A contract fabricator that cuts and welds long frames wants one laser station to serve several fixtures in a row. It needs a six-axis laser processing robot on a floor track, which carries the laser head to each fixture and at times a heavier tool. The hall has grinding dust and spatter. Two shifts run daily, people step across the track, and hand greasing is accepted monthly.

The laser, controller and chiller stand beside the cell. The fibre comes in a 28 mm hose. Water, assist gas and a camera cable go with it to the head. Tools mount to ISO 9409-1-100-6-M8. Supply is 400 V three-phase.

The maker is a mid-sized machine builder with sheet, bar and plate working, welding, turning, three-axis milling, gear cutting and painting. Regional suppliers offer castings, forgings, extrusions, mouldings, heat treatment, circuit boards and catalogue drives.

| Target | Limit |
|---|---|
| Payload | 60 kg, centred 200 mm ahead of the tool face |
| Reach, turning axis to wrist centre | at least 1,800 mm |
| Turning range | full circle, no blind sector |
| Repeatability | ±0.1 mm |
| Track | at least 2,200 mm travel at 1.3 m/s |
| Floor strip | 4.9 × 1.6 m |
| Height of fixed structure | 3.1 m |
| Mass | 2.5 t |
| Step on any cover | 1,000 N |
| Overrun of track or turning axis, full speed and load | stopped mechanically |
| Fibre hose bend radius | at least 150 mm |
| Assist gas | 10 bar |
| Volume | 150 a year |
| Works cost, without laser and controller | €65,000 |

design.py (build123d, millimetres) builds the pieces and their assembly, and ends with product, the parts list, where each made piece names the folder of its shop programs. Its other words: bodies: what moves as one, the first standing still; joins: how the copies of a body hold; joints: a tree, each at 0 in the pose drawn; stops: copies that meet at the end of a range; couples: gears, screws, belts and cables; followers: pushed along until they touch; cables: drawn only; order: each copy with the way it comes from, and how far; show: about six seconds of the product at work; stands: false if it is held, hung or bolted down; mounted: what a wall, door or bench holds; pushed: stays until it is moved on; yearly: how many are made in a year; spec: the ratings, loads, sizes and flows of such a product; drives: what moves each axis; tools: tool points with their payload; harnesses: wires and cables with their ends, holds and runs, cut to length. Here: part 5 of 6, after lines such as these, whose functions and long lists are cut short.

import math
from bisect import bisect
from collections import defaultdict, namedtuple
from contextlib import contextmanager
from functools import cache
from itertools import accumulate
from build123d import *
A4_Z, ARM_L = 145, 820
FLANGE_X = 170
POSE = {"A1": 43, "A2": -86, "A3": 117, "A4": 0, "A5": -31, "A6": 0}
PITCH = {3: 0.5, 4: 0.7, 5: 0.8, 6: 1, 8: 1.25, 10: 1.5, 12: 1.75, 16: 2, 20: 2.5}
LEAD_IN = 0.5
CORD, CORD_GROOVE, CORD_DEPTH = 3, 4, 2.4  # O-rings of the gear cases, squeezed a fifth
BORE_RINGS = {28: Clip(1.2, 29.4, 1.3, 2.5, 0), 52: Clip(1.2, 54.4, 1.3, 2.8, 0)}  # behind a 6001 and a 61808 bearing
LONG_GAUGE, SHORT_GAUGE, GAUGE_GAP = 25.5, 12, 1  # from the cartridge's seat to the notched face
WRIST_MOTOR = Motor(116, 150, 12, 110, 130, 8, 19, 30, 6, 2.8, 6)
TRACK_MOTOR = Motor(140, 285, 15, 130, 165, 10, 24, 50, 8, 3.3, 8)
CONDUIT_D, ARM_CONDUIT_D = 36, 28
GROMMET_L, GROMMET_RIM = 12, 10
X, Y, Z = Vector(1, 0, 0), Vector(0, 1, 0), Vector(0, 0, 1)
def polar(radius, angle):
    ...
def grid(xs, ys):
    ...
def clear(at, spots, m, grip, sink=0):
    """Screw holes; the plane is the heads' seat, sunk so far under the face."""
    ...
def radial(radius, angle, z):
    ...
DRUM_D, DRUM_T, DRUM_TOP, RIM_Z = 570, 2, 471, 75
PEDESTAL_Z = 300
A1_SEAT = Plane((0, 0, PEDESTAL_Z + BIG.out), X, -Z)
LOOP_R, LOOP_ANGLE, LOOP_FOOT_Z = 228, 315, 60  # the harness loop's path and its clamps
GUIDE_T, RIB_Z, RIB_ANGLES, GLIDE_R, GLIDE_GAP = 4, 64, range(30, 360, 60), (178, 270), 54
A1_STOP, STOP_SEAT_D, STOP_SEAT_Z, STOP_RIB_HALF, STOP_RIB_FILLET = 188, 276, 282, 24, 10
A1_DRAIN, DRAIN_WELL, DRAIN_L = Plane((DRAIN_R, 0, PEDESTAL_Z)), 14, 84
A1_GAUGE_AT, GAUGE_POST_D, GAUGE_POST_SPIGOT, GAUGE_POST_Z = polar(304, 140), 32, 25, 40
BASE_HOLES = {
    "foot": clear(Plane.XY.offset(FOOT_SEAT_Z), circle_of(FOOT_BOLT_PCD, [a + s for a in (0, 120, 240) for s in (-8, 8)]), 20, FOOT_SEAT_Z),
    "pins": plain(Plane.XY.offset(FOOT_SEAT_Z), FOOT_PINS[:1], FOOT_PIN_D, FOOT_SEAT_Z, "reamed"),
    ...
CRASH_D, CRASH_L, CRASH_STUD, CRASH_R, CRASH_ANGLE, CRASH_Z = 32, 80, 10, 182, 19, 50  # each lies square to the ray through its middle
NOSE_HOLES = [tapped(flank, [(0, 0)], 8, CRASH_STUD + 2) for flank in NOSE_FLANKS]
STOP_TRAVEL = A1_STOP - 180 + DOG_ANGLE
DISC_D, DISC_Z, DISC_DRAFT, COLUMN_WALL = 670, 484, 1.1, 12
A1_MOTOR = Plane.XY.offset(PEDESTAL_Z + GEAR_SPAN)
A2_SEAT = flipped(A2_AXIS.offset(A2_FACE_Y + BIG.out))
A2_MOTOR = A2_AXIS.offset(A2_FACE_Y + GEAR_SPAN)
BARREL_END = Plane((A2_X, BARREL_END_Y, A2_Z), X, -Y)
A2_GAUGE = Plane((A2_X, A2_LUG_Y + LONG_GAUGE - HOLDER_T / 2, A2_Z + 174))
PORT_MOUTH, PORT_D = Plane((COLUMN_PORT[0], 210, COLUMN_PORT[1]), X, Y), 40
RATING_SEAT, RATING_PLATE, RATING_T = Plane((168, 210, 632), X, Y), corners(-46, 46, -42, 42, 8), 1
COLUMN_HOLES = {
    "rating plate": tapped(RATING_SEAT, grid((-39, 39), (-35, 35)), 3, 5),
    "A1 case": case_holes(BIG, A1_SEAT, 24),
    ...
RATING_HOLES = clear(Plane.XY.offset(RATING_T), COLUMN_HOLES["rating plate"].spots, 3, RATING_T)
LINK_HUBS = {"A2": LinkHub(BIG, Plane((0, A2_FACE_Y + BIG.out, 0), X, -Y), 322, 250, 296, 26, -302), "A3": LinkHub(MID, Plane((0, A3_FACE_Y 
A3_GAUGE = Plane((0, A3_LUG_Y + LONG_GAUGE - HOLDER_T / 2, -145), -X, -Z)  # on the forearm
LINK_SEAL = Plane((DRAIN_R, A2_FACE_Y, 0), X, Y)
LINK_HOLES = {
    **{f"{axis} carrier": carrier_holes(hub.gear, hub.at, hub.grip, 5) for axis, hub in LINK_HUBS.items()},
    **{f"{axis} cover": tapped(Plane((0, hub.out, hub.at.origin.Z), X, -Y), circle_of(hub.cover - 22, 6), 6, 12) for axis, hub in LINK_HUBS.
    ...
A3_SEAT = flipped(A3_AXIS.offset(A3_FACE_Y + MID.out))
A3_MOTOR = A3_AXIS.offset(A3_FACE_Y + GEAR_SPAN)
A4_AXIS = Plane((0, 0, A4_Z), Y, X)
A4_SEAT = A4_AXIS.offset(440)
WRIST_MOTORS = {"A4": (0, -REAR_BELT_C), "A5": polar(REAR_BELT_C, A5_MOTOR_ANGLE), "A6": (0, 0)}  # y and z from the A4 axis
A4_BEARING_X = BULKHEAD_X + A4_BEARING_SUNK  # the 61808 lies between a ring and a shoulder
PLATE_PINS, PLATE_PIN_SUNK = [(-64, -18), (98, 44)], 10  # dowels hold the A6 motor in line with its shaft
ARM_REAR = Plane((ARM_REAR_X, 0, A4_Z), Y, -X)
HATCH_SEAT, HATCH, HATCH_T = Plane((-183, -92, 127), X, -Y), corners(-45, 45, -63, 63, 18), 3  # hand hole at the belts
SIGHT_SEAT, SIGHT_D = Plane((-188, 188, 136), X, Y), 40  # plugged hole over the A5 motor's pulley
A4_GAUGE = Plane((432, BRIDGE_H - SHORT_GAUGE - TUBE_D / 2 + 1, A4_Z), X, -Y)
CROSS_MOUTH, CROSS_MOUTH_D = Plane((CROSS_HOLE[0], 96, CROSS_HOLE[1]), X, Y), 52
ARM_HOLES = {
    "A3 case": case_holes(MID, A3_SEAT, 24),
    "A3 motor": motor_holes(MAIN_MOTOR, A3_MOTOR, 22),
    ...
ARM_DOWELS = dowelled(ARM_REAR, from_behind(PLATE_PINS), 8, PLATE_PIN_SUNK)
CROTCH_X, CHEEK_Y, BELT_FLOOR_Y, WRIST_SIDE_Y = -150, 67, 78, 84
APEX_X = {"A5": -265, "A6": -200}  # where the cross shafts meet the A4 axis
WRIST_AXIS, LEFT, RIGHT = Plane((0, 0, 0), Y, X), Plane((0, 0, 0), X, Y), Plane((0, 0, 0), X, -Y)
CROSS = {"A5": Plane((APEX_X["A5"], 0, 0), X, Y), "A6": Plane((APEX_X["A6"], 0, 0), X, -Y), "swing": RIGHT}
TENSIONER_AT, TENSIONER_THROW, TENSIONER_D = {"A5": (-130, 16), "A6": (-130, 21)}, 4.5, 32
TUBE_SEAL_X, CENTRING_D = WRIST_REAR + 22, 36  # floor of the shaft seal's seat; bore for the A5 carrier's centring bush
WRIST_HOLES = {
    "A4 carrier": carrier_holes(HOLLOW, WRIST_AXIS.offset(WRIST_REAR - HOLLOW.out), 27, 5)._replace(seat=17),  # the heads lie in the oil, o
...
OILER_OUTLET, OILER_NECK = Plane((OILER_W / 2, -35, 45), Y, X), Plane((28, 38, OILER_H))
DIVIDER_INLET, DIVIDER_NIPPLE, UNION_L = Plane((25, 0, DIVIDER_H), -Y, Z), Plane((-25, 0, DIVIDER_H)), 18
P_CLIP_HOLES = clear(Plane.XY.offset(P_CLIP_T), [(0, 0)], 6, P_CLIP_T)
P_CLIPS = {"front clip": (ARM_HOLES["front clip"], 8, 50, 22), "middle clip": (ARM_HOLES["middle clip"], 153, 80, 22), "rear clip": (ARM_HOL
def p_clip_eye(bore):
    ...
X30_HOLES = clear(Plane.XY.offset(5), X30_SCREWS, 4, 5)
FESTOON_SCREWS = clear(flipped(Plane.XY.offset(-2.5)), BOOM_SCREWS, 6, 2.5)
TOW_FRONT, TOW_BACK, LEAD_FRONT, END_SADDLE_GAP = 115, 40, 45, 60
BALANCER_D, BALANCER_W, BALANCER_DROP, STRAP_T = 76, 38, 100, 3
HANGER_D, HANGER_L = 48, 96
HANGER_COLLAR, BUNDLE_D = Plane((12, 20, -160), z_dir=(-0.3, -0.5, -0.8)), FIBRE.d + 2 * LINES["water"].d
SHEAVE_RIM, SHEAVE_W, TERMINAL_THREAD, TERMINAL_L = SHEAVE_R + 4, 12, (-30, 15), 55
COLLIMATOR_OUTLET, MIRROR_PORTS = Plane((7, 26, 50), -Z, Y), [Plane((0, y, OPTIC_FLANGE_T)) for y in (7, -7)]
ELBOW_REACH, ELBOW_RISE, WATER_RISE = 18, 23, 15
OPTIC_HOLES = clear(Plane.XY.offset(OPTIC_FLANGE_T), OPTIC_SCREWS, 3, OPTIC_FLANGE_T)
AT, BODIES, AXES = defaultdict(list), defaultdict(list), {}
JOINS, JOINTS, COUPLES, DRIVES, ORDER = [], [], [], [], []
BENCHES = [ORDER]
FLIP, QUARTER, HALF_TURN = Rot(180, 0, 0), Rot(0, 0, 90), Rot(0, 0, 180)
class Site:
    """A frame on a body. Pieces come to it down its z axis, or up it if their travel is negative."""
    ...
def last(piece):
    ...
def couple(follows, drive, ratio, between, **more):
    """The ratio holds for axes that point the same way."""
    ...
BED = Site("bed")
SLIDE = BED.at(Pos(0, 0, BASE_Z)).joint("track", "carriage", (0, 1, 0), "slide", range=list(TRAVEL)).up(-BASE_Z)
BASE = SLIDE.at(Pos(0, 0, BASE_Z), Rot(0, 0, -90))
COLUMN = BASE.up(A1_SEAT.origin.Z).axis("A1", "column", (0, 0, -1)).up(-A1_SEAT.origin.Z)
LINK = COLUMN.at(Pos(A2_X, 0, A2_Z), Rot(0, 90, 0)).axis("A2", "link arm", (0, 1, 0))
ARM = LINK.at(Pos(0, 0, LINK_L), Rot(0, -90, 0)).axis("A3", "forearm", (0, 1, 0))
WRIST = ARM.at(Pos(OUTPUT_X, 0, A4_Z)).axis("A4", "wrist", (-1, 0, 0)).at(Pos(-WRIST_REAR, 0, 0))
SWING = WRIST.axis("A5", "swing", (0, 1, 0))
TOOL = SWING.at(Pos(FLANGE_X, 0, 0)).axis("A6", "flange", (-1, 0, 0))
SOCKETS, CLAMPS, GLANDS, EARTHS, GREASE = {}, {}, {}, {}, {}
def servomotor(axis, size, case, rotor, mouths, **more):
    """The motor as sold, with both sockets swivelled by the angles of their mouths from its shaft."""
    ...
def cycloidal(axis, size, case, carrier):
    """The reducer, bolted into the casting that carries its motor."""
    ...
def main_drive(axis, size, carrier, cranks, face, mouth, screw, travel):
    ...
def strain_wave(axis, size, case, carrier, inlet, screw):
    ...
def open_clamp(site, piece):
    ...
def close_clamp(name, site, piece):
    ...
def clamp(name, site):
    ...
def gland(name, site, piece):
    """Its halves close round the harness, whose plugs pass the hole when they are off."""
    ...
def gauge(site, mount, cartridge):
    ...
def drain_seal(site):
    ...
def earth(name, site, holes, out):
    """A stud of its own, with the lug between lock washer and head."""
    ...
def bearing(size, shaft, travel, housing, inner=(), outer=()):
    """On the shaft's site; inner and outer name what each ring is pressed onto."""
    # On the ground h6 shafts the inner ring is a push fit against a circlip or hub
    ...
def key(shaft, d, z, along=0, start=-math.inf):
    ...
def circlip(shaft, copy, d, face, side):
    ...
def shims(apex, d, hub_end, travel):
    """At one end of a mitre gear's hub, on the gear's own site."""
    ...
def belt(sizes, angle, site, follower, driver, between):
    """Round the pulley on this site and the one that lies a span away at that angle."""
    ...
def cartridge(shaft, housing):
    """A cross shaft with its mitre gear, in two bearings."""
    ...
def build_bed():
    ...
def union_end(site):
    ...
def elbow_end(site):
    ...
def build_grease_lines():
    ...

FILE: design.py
def build_carriage():
    plate = SLIDE.up(CARRIAGE_Z)
    with plate.group("carriage plate", 40):
        deck = plate.fit("Carriage", 10)
        plate.put([site.up(-20).place("Dowel 16", press=deck) for site in plate.each(CARRIAGE_HOLES["pins"])], 25)
    plate.screws(CARRIAGE_HOLES["blocks"], 35)
    drive = SLIDE.at(Pos(DRIVE_X, DRIVE_Y, DRIVE_Z))
    mount = drive.lead(drive.place("Drive plate"), (110, 0, 0))
    plate.plugs(CARRIAGE_HOLES["drive"], "Washer M12", 10)
    plate.up(2.5).screws(CARRIAGE_HOLES["drive"], 45)
    drive.put([site.up(-12).place("Dowel 8", press=mount) for site in drive.each(DRIVE_HOLES["pins"])], 40)
    plate.at(Pos(DRIVE_X + JACK_PINS[0][0] + 4 + 25 - DRIVE_BAY[0][0], 0, 0)).screws(CARRIAGE_HOLES["jacks"], 25)
    output, rotor = drive.joint("track pinion"), drive.up(GEARBOX_H).joint("track rotor")
    _, shaft, sun = drive.put([drive.place("Gearbox case"), output.place("Gearbox output"), rotor.up(-GEARBOX_H).place("Gearbox sun")], 110)
    drive.screws(GEARBOX_HOLES, 30)
    pinion = output.up(TRACK_PINION_Z - DRIVE_Z).fit("Track pinion", -60)
    circlip(output, shaft, TRACK_SHAFT, TRACK_PINION_Z - DRIVE_Z, -1)
    face = drive.up(GEARBOX_H).at(HALF_TURN, FLIP)
    with face.group("track motor", -60):
        servomotor("track", "Track", face, rotor.at(FLIP), (-90, -90))
    face.screws(motor_screws(TRACK_MOTOR), 30)
    couple(output.body, "track", math.degrees(2 / RACK_MODULE / TRACK_TEETH), [pinion, "Rack-1"])
    couple(rotor.body, output.body, TRACK_RATIO, [sun, shaft], unit=True)
    drive.lead(drive.place("Pinion guard"), (200, 0, 0))
    for leg in (0, 4):
        drive.screws(leg_screws(GUARD, leg, 1, 6))
    felt = plate.at(Pos(*FELT_AT))
    wheel = felt.put([felt.place("Felt axle"), felt.joint("felt pinion").place("Felt pinion")], -110)[1]
    couple("felt pinion", "track", math.degrees(2 / RACK_MODULE / FELT_TEETH), [wheel, "Rack-1"])
    plate.up(-GAUGE_SUNK).plugs(CARRIAGE_HOLES["gauge"], "Gauge cartridge", 30)
    build_grease_lines()
    arm = SLIDE.at(Pos(0, CHAIN_ARM_Y, 0), ACROSS)
    with SLIDE.group("cable arm", 400):
        sheet = arm.fit("Cable arm", 10)
        SLIDE.put([TOW_ARM_SITE.place("Tow arm", weld=sheet)], -10)
    arm.screws(leg_screws(CHAIN_ARM, 0, 1, 8), 20)
    clamp("cable arm", arm.at(CHAIN_ARM_THREADS.at, Pos(CHAIN_ARM_X - CHAIN_X, 0)))
    ORDER.append({"put": [site.at(Pos(CHAIN_X, 0, 0)).place(f"Energy chain {run} run") for site, run in ((BED, "fixed"), (SLIDE, "moving"))], "in_place": "threaded"})
    for site, holes, length in zip((BED.at(ACROSS), arm), CHAIN_ENDS, (12, None)):
        site.screws(holes._replace(at=holes.at.offset(CHAIN_BAR)), length)
    stays = [BED.at(Pos(0, y, 0), ACROSS) for y in STAY_Y]
    with BED.group("channel frame", CHANNEL_TOP):
        rail = BED.at(Pos(CHANNEL_X[1] - CHANNEL_RAIL_W / 2, sum(CHANNEL_Y) / 2, CHANNEL_TOP - CHANNEL_T - CHANNEL_RAIL_H)).fit("Channel rail", 10)
        BED.at(Plane.YZ).put([stay.place("Channel stay", weld=rail) for stay in stays], -10)
    for stay in stays:
        stay.screws(STAY_HOLES, 25)
    cover = BED.at(ACROSS)
    BED.put([cover.place("Channel cover")], 80)
    cover.screws(leg_screws(CHANNEL, 0, 1, 6))


def drum_screws(site, holes):
    for angle, z, _ in holes:
        site.at(radial(DRUM_D / 2, angle, z)).fit("Button screw", 12)


def lined(site, half):
    """A half of the drum, with the loop's liner bonded in."""
    sheet = site.fit(f"{half} drum half", 10)
    site.fit(f"{half} loop liner", DRUM_TOP, glue=sheet)


def build_a1():
    carrier = BASE.at(A1_SEAT)
    with BASE.group("base and column", 30):
        COLUMN.fit("Rotating column", 10)
        cranks = cycloidal("A1", "Large", COLUMN.at(A1_SEAT), carrier)
        with BASE.group("base", -200):
            base, rear, seated = BASE.fit("Base", 10), BASE.at(HALF_TURN), BASE.up(STOP_SEAT_Z)
            BASE.at(Pos(*A1_GAUGE_AT, GAUGE_POST_Z)).fit("Gauge post", 45, press=base)
            drain_seal(BASE.at(A1_DRAIN))
            BASE.up(RIB_Z).fit("Glide floor", PEDESTAL_Z)
            BASE.up(RIB_Z).plugs(GLIDE_HOLES, "Long button screw", 14)
            with seated.group("trailing stop", 30):
                stop = seated.up(10).joint("trailing stop", range=[-STOP_TRAVEL, STOP_TRAVEL]).up(-10)
                stop.lead(stop.place("Stop nose", weld=stop.fit("Stop ring", 10)), (-40, 0, 0))
                for holes in NOSE_HOLES:
                    stop.plugs(holes, "Crash buffer", CRASH_STUD + 2)
            with rear.group("rear of the drum", DRUM_TOP):
                lined(rear, "Rear")
            drum_screws(rear, DRUM_HOLES[::2])
            BASE.fit("Drum ring", 60)
            drum_screws(rear, DRUM_HOLES[1::2])
        BASE.screws(BASE_HOLES["carrier"], 55)
    for site, (x, y) in zip(BASE.each(BASE_HOLES["foot"]), BASE_HOLES["foot"].spots):
        site.lead(site.place("Screw M20x45"), (0, 0, 75), (x / 4, y / 4, 0))
    COLUMN.plugs(COLUMN_HOLES["A1 oil"], "Oil plug", 420)
    main_drive("A1", "Large", carrier, cranks, COLUMN.at(A1_MOTOR, HALF_TURN, FLIP), 90, 30, 300)
    earth("column", COLUMN, COLUMN_HOLES["earth"], (1, 0, 0))
    COLUMN.plugs(COLUMN_HOLES["A1 gauge"], "Gauge cartridge", LONG_GAUGE)
    BASE.plugs(BASE_HOLES["drain"], "Taper plug", 16)
    COLUMN.plugs(COLUMN_HOLES["core plugs"], "Taper plug", 16)
    COLUMN.screws(COLUMN_HOLES["lifting"], 16)
    COLUMN.at(RATING_SEAT).fit("Rating plate", 10)
    COLUMN.at(RATING_SEAT).screws(RATING_HOLES, 5)


def build_a2():
    carrier = LINK.at(LINK_HUBS["A2"].at)
    cranks = cycloidal("A2", "Large", COLUMN.at(A2_SEAT), carrier)
    COLUMN.plugs(COLUMN_HOLES["buffers"]._replace(at=BARREL_END), "Stop pin", 50)
    with carrier.group("link arm", 50):
        LINK.fit("Link arm", 10)
        drain_seal(LINK.at(LINK_SEAL))
    LINK.screws(LINK_HOLES["A2 carrier"], 55)
    COLUMN.plugs(COLUMN_HOLES["A2 oil"], "Oil plug", 115)
    main_drive("A2", "Large", carrier, cranks, COLUMN.at(Plane(A2_MOTOR.origin, Z, -Y)), -90, 30, 110)
    gauge(COLUMN.at(A2_GAUGE), "Gauge holder", "Gauge cartridge")


def build_a3():
    carrier = LINK.at(LINK_HUBS["A3"].at)
    with carrier.group("forearm", -50):
        ARM.fit("Forearm", 10)
        cranks = cycloidal("A3", "Medium", ARM.at(A3_SEAT), carrier)
        ARM.plugs(ARM_HOLES["buffers"], "Axis buffer", 26)
        ARM.plugs(ARM_HOLES["A3 oil"], "Taper plug", 16)
        gauge(ARM.at(A3_GAUGE), "Gauge holder", "Gauge cartridge")
    LINK.screws(LINK_HOLES["A3 carrier"], 40)
    main_drive("A3", "Medium", carrier, cranks, ARM.at(Plane(A3_MOTOR.origin, Z, -Y)), 90, 35, 130)
    for axis in LINK_HUBS:
        cover = LINK.at(LINK_HOLES[f"{axis} cover"].at)
        with cover.group(f"{axis} hub cover", 10):
            sheet = cover.fit(f"{axis} hub cover", 10)
            for holes in HUB_NUTS[axis]:
                cover.nuts(holes, sheet)
        cover.screws(HUB_COVER_HOLES[axis], 12)
    earth("link", LINK.at(LINK_HOLES["A2 cover"].at), HUB_NUTS["A2"][1], (0, 1, 0))

def build_wrist():
    line, in_wrist = ARM.at(A4_AXIS), WRIST.at(WRIST_AXIS).up(-ARM_L)
    # The controller also turns the A5 and A6 motors when A4 moves, and the A6 motor when A5 moves
    tubes = {"A4": line.joint("A4 tube"), "A5": in_wrist.joint("A5 tube")}
    a6 = in_wrist.joint("A6 rotor").at(HALF_TURN)
    cross = {axis: WRIST.at(CROSS[axis]).joint(f"{axis} cross shaft") for axis in APEX_X}
    cross["swing"] = Site(SWING.body, WRIST.frame).at(RIGHT).joint("swing cross shaft")
    a5_in, a6_in = WRIST.at(LEFT).joint("A5 input"), SWING.at(WRIST_AXIS, Rot(0, 0, -POSE["A5"])).joint("A6 input")
    shafts, gears = {}, {}

    seat_x = A4_SEAT.origin.X
    strain_wave("A4", "Hollow", line.up(seat_x), in_wrist.up(seat_x), tubes["A4"].up(seat_x), 25)
    with line.group("A4 tube", -720):
        shafts["A4"] = tubes["A4"].fit("A4 tube", 10)
        tubes["A4"].up(A4_TUBE.clips[1][0]).fit("Spiral ring", 8, snap=shafts["A4"])
        bearing("61808", tubes["A4"].up(A4_BEARING_X), -44, line, outer="Forearm-1")
        tubes["A4"].up(A4_TUBE.z0 + 2).fit("Needle bearing HK2512", -16, press=shafts["A4"])
        for z in A4_TUBE.keys:
            key(tubes["A4"], A4_TUBE.d, z)
    line.up(A4_BEARING_X - BORE_RINGS[52].t).fit("Bore ring 52", -100, snap="Forearm-1")

    with line.group("wrist", 700):
        body = WRIST.fit("Wrist body", 10)
        tube = tubes["A5"]
        in_wrist.up(ARM_L + TUBE_SEAL_X - 7).fit("Shaft seal 30x40", -30, press=body)
        ring = bearing("6005", tube.up(OUTPUT_X), -20, WRIST, outer=body)[0]
        with line.group("A5 tube", -80):
            shafts["A5"] = tube.fit("A5 tube", 10, press=ring)
            tube.up(STEADY_X).fit("Steady bush", 400, glue=shafts["A5"])
            tube.up(A5_TUBE.z0 + 4).fit("Needle bearing HK1210", -16, press=shafts["A5"])
            tube.up(A5_TUBE.z1 - 14).fit("Needle bearing HK1210", 16, press=shafts["A5"])
            tube.up(A5_TUBE.z1 - 4).fit("Shaft seal 12x16", 8, press=shafts["A5"])
            circlip(tube, shafts["A5"], A5_TUBE.d, *A5_TUBE.clips[2])
        tube.up(OUTPUT_X + 12).fit("Gear sleeve", 200, glue=shafts["A5"])
        apex = tube.up(A5_APEX).at(FLIP)
        shims(apex, A5_TUBE.d, HUB_BACK, -170)
        key(tube, A5_TUBE.d, A5_TUBE.keys[1], 170)
        gears["A5 tube"] = apex.fit("Hollow mitre gear", -170, glue=shafts["A5"])
        shims(apex, A5_TUBE.d, HUB_FRONT, -170)
        circlip(tube, shafts["A5"], A5_TUBE.d, *A5_TUBE.clips[3])
        with line.group("A6 shaft", 900):
            shafts["A6"] = a6.fit("A6 shaft", 10)
            circlip(a6, shafts["A6"], A6_SHAFT.d, *A6_SHAFT.clips[0])
            apex = a6.up(A6_APEX).at(FLIP)
            shims(apex, A6_SHAFT.d, HUB_BACK, -100)
            key(a6, A6_SHAFT.d, A6_SHAFT.keys[1])
            gears["A6 shaft"] = apex.fit("Mitre gear", -100, glue=shafts["A6"])
            shims(apex, A6_SHAFT.d, HUB_FRONT, -100)
            for clip in A6_SHAFT.clips[1:3]:
                circlip(a6, shafts["A6"], A6_SHAFT.d, *clip)
        for axis in APEX_X:
            shafts[cross[axis]], gears[axis] = cartridge(cross[axis], WRIST.at(CROSS[axis]))
    holes = WRIST_HOLES["A4 carrier"]
    WRIST.plugs(holes, "Bonded seal", 42)
    WRIST.screws(holes._replace(at=holes.at.offset(BONDED_SEAL_T)), 40)
    WRIST.at(WRIST_AXIS).put([site.up(-GEAR_COVER_T).place("Dowel 6", press=body) for site in WRIST.each(WRIST_HOLES["cover pins"])], 20)
    cover = WRIST.at(WRIST_HOLES["gear cover"].at)
    cover.fit("Gear gasket", 20)
    cover = cover.up(GASKET_T)
    with cover.group("gear cover", 20):
        lid = cover.fit("Gear cover", 10)
        bearing("6001", a6.up(A6_BEARING_X), 20, WRIST, outer=lid)
        cover.up(COVER_BEARING_Z + 8).fit("Bore ring", 12, snap=lid)
    cover.screws(GEAR_COVER_HOLES, 16)
    circlip(a6, shafts["A6"], A6_SHAFT.d, *A6_SHAFT.clips[3])
    cover.up(GEAR_COVER_T - 4).fit("End cap", 8, press=lid)
    cover.plugs(A5_BUFFERS, "Wrist buffer", 8)

    with line.group("swing housing", 200):
        housing = SWING.fit("Swing housing", 10)
        with a6_in.group("A6 input", 130):
            stub = a6_in.fit("A6 input shaft", 10)
            bearing("6001", a6_in.up(NOSE_BEARING_X), -45, SWING, outer=housing)
            for clip in A6_STUB.clips[:0:-1]:
                circlip(a6_in, stub, A6_STUB.d, *clip)
            shims(a6_in, A6_STUB.d, HUB_BACK, -30)
            for z in A6_STUB.keys:
                key(a6_in, A6_STUB.d, z)
        SWING.at(WRIST_AXIS).up(NOSE_BEARING_X + 8).fit("Bore ring", 100, snap=housing)
        gears["A6 input"] = SWING.lead(a6_in.place("Mitre gear", glue=stub), (-26, 0, 0), (0, 100, 0))
        SWING.lead(a6_in.up(MITRE_FRONT).place(f"Shim pack {A6_STUB.d}"), (-10, 0, 0), (0, 100, 0))
        circlip(a6_in, stub, A6_STUB.d, *A6_STUB.clips[0])
        nose = A6_SEAT.origin.X
        strain_wave("A6", "Flat", SWING.at(A6_SEAT), TOOL.at(WRIST_AXIS, Rot(0, 0, FLANGE_CLOCK)).up(nose - FLANGE_X), a6_in.up(nose), 20)
        TOOL.at(WRIST_AXIS).up(-TOOL_T - END_CAP_H - LEAD_IN).fit("Carrier cap", 8, press=last("Flat reducer carrier"))
        strain_wave("A5", "Flat", SWING.at(A5_SEAT), WRIST.at(A5_SEAT), a5_in.up(A5_SEAT.origin.Y), 20)
    cheek = WRIST.at(LEFT).up(CHEEK_Y)
    with cheek.group("centring bush", 40):
        bush = cheek.fit("Centring bush", 10, press=body)
        BENCHES[-1].append({"put": [cheek.up(sum(BUSH_GROOVE[1:]) / 2).place("O-ring 21x1.5")], "in_place": "opened"})
    shafts[cross["swing"]], gears["swing"] = cartridge(cross["swing"], SWING.at(RIGHT))
    _, outer = bearing("61816", SWING.at(RIGHT).up(CHEEK_Y + 2), 35, WRIST, last("Bearing cartridge"))
    JOINS.append([outer, body, "glue"])
    WRIST.screws(WRIST_HOLES["A5 carrier"], 25)
    WRIST.plugs(WRIST_HOLES["A5 gauge"], "Short gauge cartridge", 35)
    for use in ("fill", "drain"):
        WRIST.plugs(WRIST_HOLES[use], "Taper plug", 16)
        SWING.plugs(SWING_HOLES[use], "Taper plug", 16)
    SWING.plugs(SWING_HOLES["nose"], "Taper plug", 16)
    with a5_in.group("A5 input", 70):
        shafts[a5_in] = a5_in.fit("A5 input shaft", 10, glue=last("Flat reducer input"))  # keyed, with retaining compound
        key(a5_in, A5_STUB.d, A5_STUB.keys[0])
    cheek.up(BUSH_H).at(FLIP).fit("Shaft seal 12x24", -40, press=bush)
    circlip(a5_in, shafts[a5_in], A5_STUB.d, *A5_STUB.clips[0])
    key(a5_in, A5_STUB.d, A5_STUB.keys[1], 30)

    couple(cross["swing"].body, a6_in.body, -1, [gears["swing"], gears["A6 input"]])
    for axis, side, driver in (("A5", LEFT, a5_in), ("A6", RIGHT, cross["swing"])):
        pulleys = []
        for shaft, piece in ((cross[axis], "Pulley 30"), (driver, "Plain pulley 30")):  # the belt is hooked over the first, and slides onto the second
            pulleys.append(shaft.up(BELT_FLOOR_Y).fit(piece, 30, glue=shafts[shaft]))
            circlip(shaft, shafts[shaft], CROSS_SHAFT.d, *CROSS_SHAFT.clips[1])
        belt(BELTS[axis], 180, WRIST.at(side).up(BELT_FLOOR_Y), cross[axis].body, driver.body, pulleys)
        pivot = WRIST.each(WRIST_HOLES[f"{axis} tensioner"])[0]
        hub = pivot.at(Rot(0, 0, tensioner_angle(axis)), Pos(0, TENSIONER_THROW, 0))  # turned about its screw to tension the belt
        hub.put([hub.place("Tensioner hub"), hub.joint(f"{axis} tensioner").place("Tensioner roller")], 30)
        pivot.up(TENSIONER_H).fit("Screw M5x30", 35)
        cover = WRIST.at(side).up(WRIST_SIDE_Y)
        cover.fit("Wrist cover", 10)
        cover.screws(COVER_HOLES, 25)
        cover.at(LID_THREADS.at).fit("Wrist lid", 10)
        cover.at(LID_THREADS.at).screws(LID_HOLES, 6)
    couple("A5 tube", cross["A5"].body, 1, [gears["A5 tube"], gears["A5"]])
    couple(a6.body, cross["A6"].body, 1, [gears["A6 shaft"], gears["A6"]])

    driven = {}
    for axis, spec in (("A4", A4_TUBE), ("A5", A5_TUBE)):
        if axis == "A5":
            circlip(tubes[axis], shafts[axis], spec.d, *spec.clips[1])
            key(tubes[axis], spec.d, spec.keys[0])
        driven[axis] = tubes[axis].up(REAR_PULLEY_X[axis]).at(FLIP).fit(f"Pulley 40 bore {spec.d}", 90, glue=shafts[axis])
        circlip(tubes[axis], shafts[axis], spec.d, *spec.clips[0])
        y, z = WRIST_MOTORS[axis]
        belt(BELTS["rear"], -math.degrees(math.atan2(z, y)), line.up(REAR_PULLEY_X[axis]).at(FLIP), f"{axis} rotor", tubes[axis].body, [f"Motor pulley-{len(driven)}", driven[axis]])
    key(a6, A6_SHAFT.d, A6_SHAFT.keys[0], start=A6_SHAFT.z0)
    a6.up(MOTOR_X + 5).fit("Coupling", -35)
    ARM.at(ARM_REAR).put([site.up(-PLATE_PIN_SUNK).place("Dowel 8", press="Forearm-1") for site in ARM.each(ARM_DOWELS)], 15)
    plate = line.up(MOTOR_X)
    with plate.group("motor plate", -60):
        plate.fit("Motor plate", 10)
        plate.put([plate.at(Pos(y + u, z + v, PLATE_NUT_Z), Rot(0, 0, math.degrees(math.atan2(z, y)))).place("Nut M8") for y, z in map(WRIST_MOTORS.get, driven) for u, v in PLATE_HOLES["A6"].spots], 12)
    plate.screws(PLATE_HOLES["arm"], 25)
    for axis, clock, *mouths in (("A6", 180, -90, -90), ("A4", 0, 55, 85), ("A5", -90, -60, -60)):
        face = plate.at(Pos(*WRIST_MOTORS[axis]))
        rotor = a6.up(MOTOR_X) if axis == "A6" else face.joint(f"{axis} rotor")
        with face.group(f"{axis} motor", -110):
            servomotor(axis, "Wrist", face.at(Rot(0, 0, clock)), rotor, mouths, **({} if axis == "A4" else {"with": "A4"}))
            if axis in driven:
                end = REAR_PULLEY_X[axis] - MOTOR_X
                hub = rotor.fit(f"{axis} pulley hub", 30)
                rotor.up(PULLEY_SCREW_Z).fit("Screw M6x25", 90)
                key(rotor, 25, end - PULLEY_L / 2)
                rotor.up(end).at(FLIP).fit("Motor pulley", -30, glue=hub)  # without flanges, it slides into the hanging belt
                circlip(rotor, hub, 25, end, 1)
        face.screws(motor_screws(WRIST_MOTOR), 25, WRIST_MOTOR.length + 25)
    plate.plugs(PLATE_HOLES["coupling"], "Key hole plug", 10)
    ARM.at(HATCH_SEAT).fit("Belt hatch", 10)
    ARM.at(HATCH_SEAT).screws(HATCH_HOLES, 10)
    ARM.at(SIGHT_SEAT).fit("Sight plug", 15, press="Forearm-1")
    gauge(ARM.at(A4_GAUGE), "Gauge bridge", "Short gauge cartridge")


def build_head():
    flange = TOOL.at(WRIST_AXIS)
    plate = flange.fit("Tool flange", 10)
    flange.screws(TOOL_HOLES["carrier"], 20)
    flange.at(Pos(*TOOL_PIN[0], -10)).fit("Dowel 8", 12, press=plate)
    gauge(SWING.at(A6_GAUGE), "Stepped bridge", "Short gauge cartridge")
    flange.fit("Head bracket", 20)
    flange.screws(BRACKET_HOLES["flange"], 25)
    with flange.group("laser head", 20):
        HEAD.fit("Head body", 10)
        splitter = HEAD.at(SPLITTER_SEAT)
        splitter.put([splitter.place("Splitter mount"), splitter.place("Beam splitter", glue="Splitter mount-1")], 55)
        splitter.screws(OPTIC_HOLES, 12)
        HEAD.up(HEAD_TOP).fit("Camera", 20)
        inlet = HEAD.at(INLET)
        inlet.fit("Mirror block", 10)
        inlet.screws(MIRROR_HOLES, 60)
        inlet.up(MIRROR_L + CORD_DEPTH / 2).fit(f"O-ring {BEAM_BORE}x{CORD}", 10)
        MIRROR.fit("Mirror", 45)
        inlet.put([inlet.at(Pos(x, y, MIRROR_L + 8)).place("Mirror jack") for x, y in MIRROR_JACKS], 10)
        MIRROR.screws(OPTIC_HOLES, 16)
        COLLIMATOR.fit("Collimator", 12)
        for elbow in WATER:
            elbow.fit("Water elbow", 10)
        RELIEF.fit("Line bracket", 10)
        RELIEF.screws(LINE_BRACKET_HOLES["block"], 16)
        LINE_CLAMP.fit("Line clamp half", -10)
        cap = LINE_CLAMP.at(Rot(0, 180, 0))
        cap.fit("Line clamp half", 10)
        cap.screws(LINE_CLAMP_HOLES, 65)
        HEAD.up(HEAD_FOOT).fit("Lens tube", -14)
        holder = HEAD.up(HEAD_FOOT - LENS_TUBE_L)
        holder.up(LENS_Z).fit("Lens", -24, glue="Lens tube-1")
        with holder.group("nozzle holder", -18):
            holder.fit("Nozzle holder", 10)
            for piece, z in (("O-ring 22x2", SLIDE_Z - SLIDE_SEAL / 2), ("Cover slide", SLIDE_Z), ("Slide ring", SLIDE_Z + SLIDE_T)):
                holder.up(z).fit(piece, 18)
        GAS.fit("Gas elbow", 10)
        with holder.group("nozzle", -12):
            holder.up(-HOLDER_L - NOZZLE_DROP).fit("Nozzle", 10)
            holder.up(-HOLDER_L - 4).fit("Focus nut", 15)
    for length, holes in HEAD_SCREW_HOLES.items():
        HEAD.screws(holes, length)


def build_junction_box():
    BASE.put([JUNCTION.place("Box bracket")], 20)
    JUNCTION.screws(leg_screws(BOX_BRACKET, 0, -1, 8), 16)
    with JUNCTION.at(Plane.YZ).group("junction box", 30):
        sheet = JUNCTION.fit("Junction box", 10)
        for holes in BOX_THREADS.values():
            if not holes.thread:
                JUNCTION.nuts(holes, sheet)
        for z, travel in ((BOX_HALF, 10), (-BOX_HALF - BOX_END_T, -10)):
            JUNCTION.up(z).fit("Box end", travel, weld=sheet)
        X30.fit("Motor connector", 15)
        X30.screws(X30_HOLES, 10)
        for socket in X31:
            socket.fit("Data socket", 16)
            JUNCTION.lead(socket.up(-BOX.t - 4).place("Socket nut"), (-40, 0, 0), (0, BOX_H, 0))
        JUNCTION.plugs(BOX_THREADS["board"], "Standoff", 8)
        earth("box", JUNCTION, BOX_THREADS["earth"], (-1, 0, 0))
    JUNCTION.screws(leg_screws(BOX, 2, -1, 6))
    board = JUNCTION.at(BOX_THREADS["board"].at, Pos(BOX_DEPTH / 2, -BOARD_MIDDLE, BOARD_LIFT), QUARTER)
    board.fit("Resolver board", 110)
    board.screws(clear(Plane.XY.offset(BOARD_T), BOARD_HOLES, 3, BOARD_T), 6, BOX_H)


@contextmanager
def reached(site):
    """What is put inside the drum comes through its open front, and round the hub."""
    first, (x, y, z) = len(ORDER), (BASE.frame.inverse() * site.frame).position
    yield
    if z < DISC_Z:
        stations = [*(BASE.point(*polar(LOOP_R, angle)) for angle in range(round(math.degrees(math.atan2(y, x))), 0, 20)), BASE.point(DRUM_D)]
        path = [[round(b - a, 4) for a, b in zip(*move)] for move in [(site.point(), site.point(z=70.5)), *zip(stations, stations[1:])]]
        ORDER[first:] = [{"put": step["put"], "path": path} for step in ORDER[first:]]


def build_harness():
    """The arm's harness comes with its plugs on, and is laid into open clamps while the drum's front is off. Gives the copy that it follows."""
    clamps = {"base": (BASE.at(BASE_HOLES["clamp"].at), "Clamp half"), "column": (COLUMN.at(COLUMN_HOLES["clamp"].at), "Clamp half"), "link": (LINK.at(LINK_HOLES["clamp"].at), "Arm clamp half"),
              **{f"{axis} hub": (LINK.at(LINK_HOLES[f"{axis} cover"].at, HUB_NUTS[axis][0].at), "Arm clamp half") for axis in LINK_HUBS}}
    glands = {"column": (COLUMN.at(COLUMN_HOLES["gland"].at, Rot(0, 0, 32)), "Conduit gland"), "forearm": (ARM.at(ARM_HOLES["gland"].at), "Arm gland")}
    for site, piece in clamps.values():
        with reached(site):
            opened = open_clamp(site, piece)
    for close, places, holds in ((gland, glands, GLANDS), (close_clamp, clamps, CLAMPS)):
        for name, (site, piece) in places.items():
            with reached(site):
                close(name, site, piece)
            holds[name]["after"] = holds[name]["by"]
    inside, first = JUNCTION.at(BOX_THREADS["gland"].at, Pos(BOX_H - ENTRY_S, -ENTRY_Y), QUARTER), len(ORDER)
    gland("box", inside, "Conduit gland")  # inside the box, so that it opens and shuts with only the lid off
    ORDER[first:] = [{"put": step["put"], "path": [[40 * c for c in inside.way()], [0, 0, BOX_H]]} for step in ORDER[first:]]
    GLANDS["box"]["after"] = GLANDS["box"]["by"]
    for site, piece, casting in ((ARM.at(CROSS_MOUTH), "Arm grommet", "Forearm-1"), (COLUMN.at(PORT_MOUTH), "Cable grommet", "Rotating column-1")):
        site.fit(piece, GROMMET_L + 2, press=casting)
    for name, (holes, heading, post, bore) in P_CLIPS.items():
        site = (ARM.at(A4_AXIS).up(MOTOR_X) if holes is PLATE_HOLES["clip"] else ARM).each(holes)[0].at(Rot(0, 0, heading))
        site.fit(f"Clip post {post}", 12)
        clip = site.up(post).fit(f"P-clip {bore}", 10)
        site.up(post).screws(P_CLIP_HOLES)
        CLAMPS[name] = {"by": clip, "after": clip, "at": site.up(post).point(0, *p_clip_eye(bore)), "along": site.way(1, 0, 0)}
    return opened


def build_covers():
    with BASE.at(Plane.YZ).group("front of the drum", 300):
        lined(BASE, "Front")
    drum_screws(BASE, DRUM_HOLES)
    JUNCTION.at(Plane((0, BOX_H + BOX.t / 2, 0), Z, Y)).fit("Box gasket", 20)
    lid = JUNCTION.at(Plane((0, 0, 0), Z, -X))
    BASE.put([lid.place("Box lid")], 30)
    lid.screws(leg_screws(BOX_LID, 1, 1, 4), 10)
    oiler = SLIDE.at(Pos(*OILER_AT, DECK_Z))
    oiler.put([oiler.place("Lubricator"), oiler.place("Lubricator panel")], 20)
    oiler.screws(OILER_HOLES, 16)
    oiler.at(OILER_NECK).fit("Grease cartridge", 12)
    GREASE["feed"] = {"ends": {"union": union_end(oiler.at(OILER_OUTLET)), "elbow": elbow_end(DIVIDER.at(DIVIDER_INLET))}, "holds": {}}


def build_festoon():
    with BED.at(Plane.ZX).group("festoon", 150):
        foot = BED.at(Pos(0, POST_Y, 0)).fit("Post foot", 10)
        upright = BED.at(Pos(0, POST_Y + POST_W / 2, (POST_H + SLEEPER_T) / 2), Rot(90, 0, 0))
        post = BED.put([upright.place("Post", weld=foot)], 20)
        BED.put([BED.at(RISER).place("Sheave lug", weld=foot)], 20)
        root = BED.at(Plane((0, POST_Y - POST_W / 2, BOOM_Z + BOOM_H / 2), X, -Y))
        root.fit("Boom flange", 10, weld=post)
        with root.group("boom", 20):
            boom = BOOM.fit("Boom", 140, weld=root.up(BOOM_FLANGE_T).fit("Boom flange", 10))
            BED.at(Plane(SHEAVES["out"][-1][0].origin, Z, -X)).fit("Sheave lug", 10, weld=boom)
        root.up(BOOM_FLANGE_T).screws(BOOM_FLANGE_HOLES, 55)
        root.put([site.up(-BOOM_FLANGE_T).at(FLIP).place("Nut M16") for site in root.each(BOOM_FLANGE_HOLES)], -30)
        BOOM.fit("Festoon rail", -20)
        BOOM.screws(FESTOON_SCREWS, travel=50)
        for mouth in (upright.each(holes)[0] for holes in FIBRE_PORTS):
            mouth.fit("Cable grommet", GROMMET_L + 2, press=post)
        for k, (piece, closed, share) in enumerate(zip(("End saddle", "Trolley", "Lead trolley", "Towing trolley"), CLOSED_Y, SHARES)):
            y = closed - share * TRAVEL[1]
            site = BED.at(Pos(0, y, BOOM_Z))
            if k:
                site = site.joint(f"trolley {k}", None, (0, 1, 0), "slide", range=[end * share for end in TRAVEL])
                drive, ratio = ("track", 1) if piece == "Towing trolley" else (f"trolley {k + 1}", share / SHARES[k + 1])
                COUPLES.insert(0, {"follows": site.body, "drive": drive, "ratio": ratio, "cable": True})
            TROLLEYS.append(site)
            site.lead(site.place(piece), (0, BOOM_END - y - TROLLEY_L, 0))
        BED.lead(BED.at(Pos(0, y + TRAVEL[0] - TOW_FRONT - 10, BOOM_Z)).place("Rail stop"), (0, BOOM_END - y - TRAVEL[0], 0))
    bracket = site.at(ACROSS)
    site.lead(bracket.place("Tow bracket"), (-60, 0, 0))
    bracket.screws(TOW_BRACKET_HOLES["trolley"], 16)
    eye = site.at(Pos(BALANCER_EYE[0], 0, BALANCER_EYE[1]))
    eye.lead(eye.place("Balancer"), (0, 50, 0))
    eye.at(Plane.ZX).up(STRAP_T).fit("Button screw", 12)
    rope = eye.up(-ROPE_DROP).joint("balancer", "hanger", (0, 0, -1), "cord", range=[-150, 150], holds_by="load")  # the balancer's spring carries the hoses
    hanger = rope.up(-HANGER_DROP)
    hanger.put([hanger.place("Hose hanger"), hanger.place("Hose collar")], -20)
    return eye.up(-ROPE_DROP), hanger


def terminal(face):
    """A rope's end stands in its plate between two nuts, which tension the rope to 300 N."""
    with face.group(f"rope end {len(AT['Rope terminal']) + 1}", 35):
        face.fit("Rope terminal", 10)
        face.fit("Nut M6", -40)
    face.up(-TOW_T).at(FLIP).fit("Nut M6", 25)
    return face.up(TERMINAL_L)

def build_tow():
    """Gives both ends of each rope."""
    ends = {}
    for name, sheaves in SHEAVES.items():
        for at, wrap in sheaves:
            site = BED.at(at, Rot(0, 0, wrap / 2 - math.copysign(90, wrap)))
            site.put([site.place("Sheave stud"), site.up(SHEAVE_RISE).joint(f"sheave {len(AT['Sheave stud'])}").place("Sheave")], SHEAVE_STUD + 2)
        plates = TOW_ARM_SITE.at(Pos(TOW_X[name], ROPE_Z)), TROLLEYS[-1].at(ACROSS, Pos(ROPE_X, TOW_Z[name] - BOOM_Z))
        ends[name] = [terminal(plate.up(TOW_T) if name == near else plate.at(FLIP)) for plate, near in zip(plates, SHEAVES)]
    return ends


ACROSS = Plane.XZ
BOOM_END, TROLLEYS = POST_Y - POST_W / 2 - 2 * BOOM_FLANGE_T - BOOM_L, []
CLOSED_Y = list(accumulate((POST_Y - POST_W / 2 - END_SADDLE_GAP, -TROLLEY_L, -TROLLEY_L, -LEAD_FRONT - TOW_BACK)))  # end saddle and three trolleys, buffer to buffer
SHARES = (0, 0.5, 1, 1)
ROPE_DROP, HANGER_DROP = BALANCER_DROP + BALANCER_D / 2 + 8, 650
TOW_ARM_SITE, DIVIDER = SLIDE.at(Pos(0, CHAIN_ARM_Y + TOW_T / 2, 0), ACROSS), SLIDE.at(Pos(*DIVIDER_AT, DECK_Z))
BOOM = BED.at(Pos(0, BOOM_END + BOOM_L / 2, BOOM_Z))
HEAD = TOOL.at(Pos(BRACKET_T + HEAD_L / 2, 0, 0))
COLLIMATOR = HEAD.at(INLET, Plane((MIRROR_W / 2, 0, MIRROR_Z), Y, X))
MIRROR, RELIEF = HEAD.at(INLET).up(MIRROR_L + CORD_DEPTH), HEAD.at(INLET, LINE_BRACKET_SEAT)
LINE_CLAMP = RELIEF.at(Pos(LINE_CLAMP_X, 0, -MIRROR_W / 2))
WATER = [COLLIMATOR.at(COLLIMATOR_OUTLET), *map(MIRROR.at, MIRROR_PORTS)]
GAS = HEAD.up(HEAD_FOOT - LENS_TUBE_L).each(GAS_PORT)[0]
JUNCTION = BASE.at(Plane((BOX_X, 0, BOX_Z), -X, Y))
X30 = JUNCTION.at(leg_plane(BOX, 3, 1), Pos(ENTRY_S, X30_Z))
X31 = [JUNCTION.at(leg_plane(BOX, 3, 1), Pos(ENTRY_S + 15, z)) for z in DATA_SOCKETS]

build_bed()
build_carriage()
build_a1()
build_a2()
build_a3()
build_wrist()
build_head()
build_junction_box()
HARNESS_STEP = build_harness()
build_covers()
ROPE_MOUTH, HANGER = build_festoon()
TOW_ENDS = build_tow()


# ---------------------------------------------------------------- wiring
# The cabinet, which is left out, takes 400 V three-phase and holds the fuses, the seven drives, the brake outputs and the stop circuit that cuts both.
# Drive outputs, 400 V: as in FEEDS, with peaks of 32 A for A1 and A2, 19 A for A3, 16 A for the track and 7 A for A4 to A6.
# The motors give 1.7 Nm an ampere, those of the wrist 1.3; the reducers pass on 86% of it, those of the wrist 75%.
# Earth: a stud each on bed, junction box, column and link arm, and a core to each motor, which earths the forearm too.
# Brake outputs, 24 V, 1 A each: two cores of each motor's cable. The arm's six cables pass connector X30; the track motor's comes direct.
# Logic, 24 V, 0.1 A: the data cable, through X31 to J8 of the resolver board, with the RS-485 pair.
# Each motor's resolver and thermistor: four twisted pairs in one screen to J1 to J7 of the board; the track's passes socket X32.
# The signal screens are earthed through the board's posts; those of the motor cables end on the shells of their plugs and on the frame of X30.

# Amps without end, mm2 and diameter of each motor's cable
FEEDS = {"track": (7, 2.5, 11.8), "A1": (10.5, 2.5, 11.8), "A2": (13.6, 4, 13.2), "A3": (7.5, 1.5, 9.8), **dict.fromkeys(WRIST_MOTORS, (3.5, 1, 8.8))}


def power_cores(axis, first=1):
    amps = FEEDS[axis][0]
    cores = [("U", "brown", amps), ("V", "black", amps), ("PE", "green-yellow", 0), ("BRAKE+", "red", 1), ("BRAKE-", "blue", 1), ("W", "grey", amps)]
    return [["PE" if net == "PE" else f"{axis}_{net}", str(first + k), str(k + 1), colour, load] for k, (net, colour, load) in enumerate(cores)]


def power_cable(axis, start, end, cores):
    _, size, d = FEEDS[axis]
    return {"kind": f"6x{size} screened robot cable", "d": d, "from": start, "to": end, "cores": cores}


def signal_cable(nets, start, end):
    """Twisted pairs; the last net is the screen's drain wire, which has a pin of its own at both ends."""
    pairs = len(nets) // 2
    colours = ("white", "brown", "green", "yellow", "grey", "pink", "blue", "red")[:2 * pairs] + ("black",)
    return {"kind": f"{pairs}x2x{0.14 if pairs > 2 else 0.25} twisted pair screened robot cable", "d": 5.4, "from": start, "to": end,
            "cores": [[net, str(k), str(k), colour, 0.1] for k, (net, colour) in enumerate(zip(nets, colours), 1)]}


def resolver_nets(k):
    return "EXC_P", "EXC_N", f"SIN{k}_P", f"SIN{k}_N", f"COS{k}_P", f"COS{k}_N", f"TEMP{k}", "GND", "SHIELD"


def breakout(site, at, along):
    return {"at": site.point(*at), "along": site.way(*along), "body": site.body}


def led(site, *points):
    return [site.point(*p) for p in points]


def in_drum(*stations, r=LOOP_R):
    return [BASE.point(*polar(r, angle), z) for angle, z in stations]


def wrapped(*via, **more):
    return {"via": list(via), "cover": "spiral", **more}


def panel_end(copy, site, z, by, **more):
    return {"on": copy, "by": by, "at": site.point(z=z), "out": site.way(z=z), "row": site.way(0, 1, 0), **more}


DATA_NETS = ("+24V", "GND", "BUS_A", "BUS_B", "SHIELD")
MOTOR_ENDS = {f"{axis} {use}": {**end, "keyed": "coded insert and length"} for (axis, use), end in SOCKETS.items()}
X30_PINS = [(x, module + y) for module in row(6, 15) for x, y in grid(row(3, 10), row(2, 7))] + [(0, -51), (0, 51)]  # a module for each motor, and the frame's two earth terminals
ARM_HARNESS = {
    "name": "Arm", "after": HARNESS_STEP,
    "ends": {"X30": panel_end("Motor connector-1", X30, -12, "lead", fitted_in_place=True, pins={str(k + 1): X30.point(x, y, -12) for k, (x, y) in enumerate(X30_PINS)}),
             **{name: end for name, end in EARTHS.items() if name != "bed earth"},
             **{f"J{k}": {"board": "Resolver board-1", "ref": f"J{k}", "keyed": "length and number"} for k in range(1, 7)},
             **{name: end for name, end in MOTOR_ENDS.items() if name[0] == "A"}},
    "holds": {**{f"{name} gland": hold for name, hold in GLANDS.items()}, **{name: CLAMPS[name] for name in ("base", "column", "A2 hub", "link", "A3 hub", *P_CLIPS)},
              "shoulder": breakout(COLUMN, (-88, -222, 590), (0.65, -0.45, 0.6)), "elbow": breakout(ARM, (214, 135, 84), (-0.35, 0.9, 0.2)), "tail": breakout(ARM, (-190, 160, -35), (-1, 0, -0.7))},
    "runs": [["X30", 148, "box gland"], ["X30", 145, "box earth"], ["shoulder", 230, "column earth"], ["A2 hub", 195, "link earth"],
             *(["box gland", length, JUNCTION.point(70, 85, -30), f"J{k}"] for k, length in enumerate((200, 225, 285, 215, 290, 365), 1)),
             wrapped("box gland", 581, *in_drum((225, 235), (255, 170), (285, 105)), "base"),
             wrapped("base", 1365, *in_drum((345, 88), (380, 88), (420, 120), (440, 269), (420, 418), (380, 450), (340, 450), (300, 450)), "column"),
             wrapped("column", 385, *in_drum((255, 432), (238, 370), (218, 345), (201, 385), r=215), "column gland"),
             wrapped("column gland", 137, "shoulder"),
             ["shoulder", 143, "A1 power"], ["shoulder", 225, "A1 resolver"],
             *(["shoulder", 1050, *led(COLUMN, (10, -225, 670 + dz), (100, -120, 695 + dz), (120, 0, 670 + dz), (108, 95, 655 + dz), (72, 165, 655 + dz), (70, 235, 655 + dz), (105, y, 760), (175, y, 895)), f"A2 {use}"]
               for use, y, dz in (("power", 285, 6), ("resolver", 320, -8))),
             wrapped("shoulder", 700, *led(COLUMN, (60, -320, 660), (250, -360, 710), (345, -345, 820)), "A2 hub"),
             wrapped("A2 hub", 295, "link", 422, "A3 hub"),
             wrapped("A3 hub", 660, *led(LINK, (20, -400, 930), (130, -430, 980), (225, -350, 900), (234, -220, 830)), "forearm gland"),
             wrapped("forearm gland", 255, "elbow"),
             ["elbow", 150, "A3 power"], ["elbow", 235, "A3 resolver"],
             {"via": ["elbow", 107, "front clip", 200, "middle clip", 165, "rear clip", 52, "tail"], "cover": "braid"},
             ["tail", 270, *led(ARM, (-245, 135, -100), (-285, 98, -130)), "A4 power"], ["tail", 330, *led(ARM, (-260, 140, -115), (-325, 100, -150)), "A4 resolver"],
             *(["tail", 260 + dx, *led(ARM, (-255 - dx, 215, -65), (-268 - dx, 265, 0)), f"A5 {use}"] for use, dx in (("power", 0), ("resolver", 30))),
             ["tail", 225, ARM.point(-255, 90, -72), "A6 clip"], ["A6 clip", 220, "A6 power"], ["A6 clip", 205, "A6 resolver"]],
    "wires": [["PE", start, end, "2.5 mm2 green-yellow flex"] for start, end in (("X30.37", "box earth.1"), ("X30.38", "column earth.1"), ("column earth.1", "link earth.1"))],
    "cables": [cable for k, axis in enumerate(POSE) for cable in (power_cable(axis, "X30", f"{axis} power", power_cores(axis, 6 * k + 1)), signal_cable(resolver_nets(k + 1), f"J{k + 1}", f"{axis} resolver"))],
}
TRACK_HARNESS = {
    "name": "Track",
    "ends": {"cabinet": {"by": "open", "at": BED.point(CHAIN_X, CHAIN_FIXED_Y + 250, CLAMPS["tray"]["at"][2]), "out": [0, -1, 0]},
             "X30": panel_end("Motor connector-1", X30, 28, "heavy-duty", amps=40, mm2=6), "X31": panel_end("Data socket-1", X31[0], 22, "M23"), "track power": MOTOR_ENDS["track power"]},
    "holds": {"tray": {**CLAMPS["tray"], "along": [0, -1, 0]}, "arm": {**CLAMPS["cable arm"], "along": [0, -1, 0]},
              "bridge": {"tie": "Cable arm-1", "at": [CHAIN_ARM_X - CHAIN_ARM.t / 2 - CONDUIT_D / 2 - 0.5, CHAIN_ARM_Y + TIE_Y, TIE_Z], "along": [0, 0, 1]}, "fan": breakout(SLIDE, (-340, 640, 630), (0.9, 0, 0.4))},
    "runs": [wrapped("cabinet", 250, "tray"),
             {"via": ["tray", 1825, [CHAIN_X, -785, CHAIN_RUNS[0][1]], [CHAIN_X, -785 - CHAIN_R, CHAIN_BEND_Z], [CHAIN_X, -785, CHAIN_RUNS[1][1]], "arm"], "chain": True},  # loose between separators
             wrapped("arm", 405, [-600, 385, 272], [-545, 465, 236], [-490, 528, 272], "bridge", 360, [-470, 565, 480], [-430, 620, 578], "fan"),
             {"via": ["fan", 340, "X30"], "cover": "braid"}, ["fan", 410, [-150, 610, 715], [-20, 600, 700], "X31"],
             ["fan", 1220, [-200, 590, 620], [0, 540, 600], [280, 470, 610], [450, 220, 670], "track power"]],
    "wires": [["PE", "cabinet.37", "X30.37", "2.5 mm2 green-yellow flex"]],
    "cables": [*(power_cable(axis, "cabinet", "X30", [[net, pin, pin, *rest] for net, pin, _, *rest in power_cores(axis, 6 * k + 1)]) for k, axis in enumerate(POSE)),
               power_cable("track", "cabinet", "track power", power_cores("track", 38)),
               {**(data := signal_cable(DATA_NETS, "cabinet", "X31")), "cores": [[net, str(43 + int(pin)), *rest] for net, pin, *rest in data["cores"]]}],
}
GREASE_LENGTHS = {"near left": [120, 210, 305, 205], "near right": [145, 180], "far left": [210, 180, 180, 225, 225, 175], "far right": [250, 155, 225], "rack": [195], "feed": [355]}
HARNESSES = [ARM_HARNESS, TRACK_HARNESS,
             *({"name": f"Grease {name}", "after": last("Grease elbow"), **line, "cables": [{"kind": "PA hose 4x2 black", "d": 4, "from": "union", "to": "elbow"}],
                "runs": [["union", *(word for pair in zip(GREASE_LENGTHS[name], [*line["holds"], "elbow"]) for word in pair)]]} for name, line in GREASE.items()),
             {"name": "Bed earth", "ends": {"stud": EARTHS["bed earth"], "cabinet": {"by": "open", "at": [-780, -175, 6], "out": [1, 0, 0]}},
              "runs": [["stud", 295, [-600, -165, 38], "cabinet"]], "wires": [["PE", "cabinet.1", "stud.1", "4 mm2 green-yellow"]]},
             *({"name": name, "after": "Motor connector-1", "runs": [["board", length, "socket"]], "cables": [signal_cable(nets, "board", "socket")],
                "ends": {"board": {"board": "Resolver board-1", "ref": ref, "keyed": "length and number", "after": "Resolver board-1"}, "socket": panel_end(f"Data socket-{k + 1}", X31[k], -14, "solder", pitch=2)}}
               for k, (name, ref, nets, length) in enumerate((("Data lead", "J8", DATA_NETS, 165), ("Track resolver lead", "J7", resolver_nets(7), 150)))),
             {"name": "Track resolver", "ends": {"X32": panel_end("Data socket-2", X31[1], 22, "M23", keyed="coded insert"), "motor": MOTOR_ENDS["track resolver"]},
              "runs": [["X32", 875, [230, 620, 660], [420, 300, 690], "motor"]], "cables": [signal_cable(resolver_nets(7), "X32", "motor")]}]


def station(site, at, way):
    return [site.body, site.point(*at), site.way(*way)]


def festooned(supply):
    """Over the saddles, with a round loop between each two."""
    r, hub = FIBRE_R - (FIBRE.d - supply.d) / 2, FIBRE.d / 2 - SADDLE_DROP - FIBRE_R

    def on_circle(site, y, z, radius, angle, sense):
        (u, v), way = polar(radius, angle), polar(sense, angle + 90)
        return station(site, (supply.saddle, y + u, z + v), (0, *way))

    half, low, through = (TROLLEYS[0].point()[1] - TROLLEYS[1].point()[1]) / 2, hub + 2 * FIBRE_R - LOOP_SAG, []
    for site, ahead in zip(TROLLEYS, TROLLEYS[1:]):
        through += [on_circle(site, 0, hub, r, angle, 1) for angle in (90, 130, 170)]
        if ahead is not TROLLEYS[-1]:
            through += [on_circle(on, y, low, FIBRE_R, angle, -1) for on, y, angle in ((site, -half, 10), (site, -half, -50), (ahead, half, -130), (ahead, half, -190))]
            through += [on_circle(ahead, 0, hub, r, angle, 1) for angle in (10, 50)]
    return through


def bundled(supply, body, at, way):
    """Its place beside the fibre, which passes there."""
    section = Plane(at, Z.cross(Vector(way)), way)
    return station(Site(body, section.location), (0, 0) if supply is FIBRE else polar((FIBRE.d + supply.d) / 2, supply.angle), Z)


def process_line(name, *beyond):
    """From the post over the saddles and through the hanger's collar to the head's clamp."""
    supply, end = LINES[name], TROLLEYS[0]
    x, z, room = supply.saddle, supply.d / 2 - SADDLE_DROP, END_SADDLE_GAP - supply.saddle
    source = [((x, 2 * POST_W, z), -Y)] if supply is FIBRE else [((-50, room, -660), (1, 0, 0.4)), ((140, room, -380), Z), ((x + 60, END_SADDLE_GAP - 18, z - 30), (-1, 0, 1)), ((x, 16, z), -Y)]
    return {"d": supply.d, "finish": supply.finish,
            "through": [*(station(end, *place) for place in source), *festooned(supply), *(bundled(supply, *place) for place in FREE_BUNDLE),
                        *(station(LINE_CLAMP, (side * LINE_CLAMP_W / 2, supply.clamp, 0), -X) for side in (1, -1)), *beyond]}


def into(elbow, rise):
    return station(elbow, (ELBOW_REACH, 0, rise), -X)


def rope(finish, *through):
    return {"d": ROPE_D, "finish": finish, "through": list(through)}


def tow_rope(name):
    """From the carriage round its sheaves to the towing trolley."""
    (start, end), through = TOW_ENDS[name], []
    for at, wrap in SHEAVES[name]:
        headings = [math.copysign(angle, wrap) for angle in range(0, abs(wrap) + 1, 45)]
        through += [station(BED.at(at), (*polar(SHEAVE_R, heading - math.copysign(90, wrap)), SHEAVE_RISE), (*polar(1, heading), 0)) for heading in headings]
    return rope("bright steel", station(start, (0, 0), Z), *through, station(end, (0, 0), -Z))


def bundle_tie(body, at, way):
    site = Site(body, Plane(at, Z.cross(Vector(way)), way).location).at(Pos(4, 0, 0))
    return rope("black plastic", *(station(site, polar(FIBRE.d / 2 + 7, angle), (*polar(1, angle + 90), 0)) for angle in range(0, 361, 90)))


FREE_BUNDLE = [station(HANGER, HANGER_COLLAR.origin, HANGER_COLLAR.z_dir), ["forearm", [-250, -750, 1390], [-0.7, -0.6, -0.4]], ["wrist", [-490, -1020, 1540], [-0.45, 0, 0.9]]]
RED_ROPE = "#a04848 plastic"
HOSES = [*(process_line(name, station(COLLIMATOR, (0, LINES[name].clamp, COLLIMATOR_L), -Z)) for name in ("fibre", "water")),
         {"d": LINES["return"].d, "finish": LINES["return"].finish, "through": [station(WATER[0], (ELBOW_REACH, 0, WATER_RISE), X), into(WATER[1], WATER_RISE)]},
         process_line("return", into(WATER[2], WATER_RISE)),
         process_line("gas", station(HEAD, (-75, 110, 112), (0.2, -1, 0.2)), station(HEAD, (-70, -30, 90), (0.3, -0.8, -0.5)), station(HEAD, (-18, -56, -10), (0.2, 0, -1)), into(GAS, ELBOW_RISE)),
         process_line("video", station(HEAD, (-65, 115, 110), (0.2, -1, 0.3)), station(HEAD, (-55, 35, 115), -Y), station(HEAD, (-17, 0, HEAD_TOP + 46), (1, 0, -0.2))),
         *(bundle_tie(*place) for place in FREE_BUNDLE[1:]),
         *map(tow_rope, SHEAVES),
         # The balancer's rope; and a relief line, shorter than the hoses beside it, from the head's bracket to the hanger, with its spare end looped round them
         rope(RED_ROPE, station(ROPE_MOUTH, (0, 0), -Z), station(HANGER, (0, 0, HANGER_L / 2 + 12), -Z)),
         rope(RED_ROPE, station(RELIEF, (*ROPE_EYE, LINE_BRACKET_T), (1, 0.3, 1)), ["wrist", [-560, -985, 1730], [0.6, 0.2, -0.7]],
              ["forearm", [-255, -755, 1412], [0.8, 0.6, -0.2]], station(HANGER, (-5, -5, -HANGER_L / 2 - 6), (0.2, 0.7, 0.7))),
         rope(RED_ROPE, *(station(HANGER, *place) for place in (((5, 0, HANGER_L / 2 + 8), (0.2, 0.2, 1)), ((60, 25, 200), (1, 0.3, 0)), ((130, 70, 140), -Z), ((75, 60, 80), -X), ((14, 20, 140), Z)))),
         # A short sling links the lead trolley to the towing trolley. The ropes between the saddles come taut before the lines do
         rope("bright steel", station(TROLLEYS[-2], (3, 30 - LEAD_FRONT, -50), (1, -1, 0)), station(TROLLEYS[-1], (3, TOW_BACK - 20, -50), (-1, -1, 0))),
         *(rope("bright steel", station(site, (3, -120, -50), (1, -0.5, -1)), station(site, (90, -TROLLEY_L / 2 - TRAVEL[1] / 4, -640), -Y), station(ahead, (3, 120, -50), (-1, -0.5, 1))) for site, ahead in zip(TROLLEYS, TROLLEYS[1:-1]))]


# ---------------------------------------------------------------- parts list

ORANGE, BLUE, BLACK, STEEL, ALUMINIUM = "#e8701f paint", "#14286e paint", "black paint", "bright steel", "aluminium"


def thread(male, d, z0, z1, spot=(0, 0), pitch=None):
    return {"male": male, "d": d, "pitch": pitch or PITCH[d], "from": [*spot, z0], "to": [*spot, z1]}


def port_thread(mouth, m=6, depth=7):
    return thread(False, m, 0, 0) | {"from": list(mouth.origin), "to": list(mouth.offset(-depth).origin)}


def made(material, finish, *names, **more):
    return {name: {"folder": name.lower().replace(" ", "_"), "material": material, "finish": finish, **more} for name in names}


def bought(what, material, finish, grams, *threads, **more):
    return {"bought": what, "material": material, "finish": finish, "grams": grams, **({"threads": list(threads)} if threads else {}), **more}
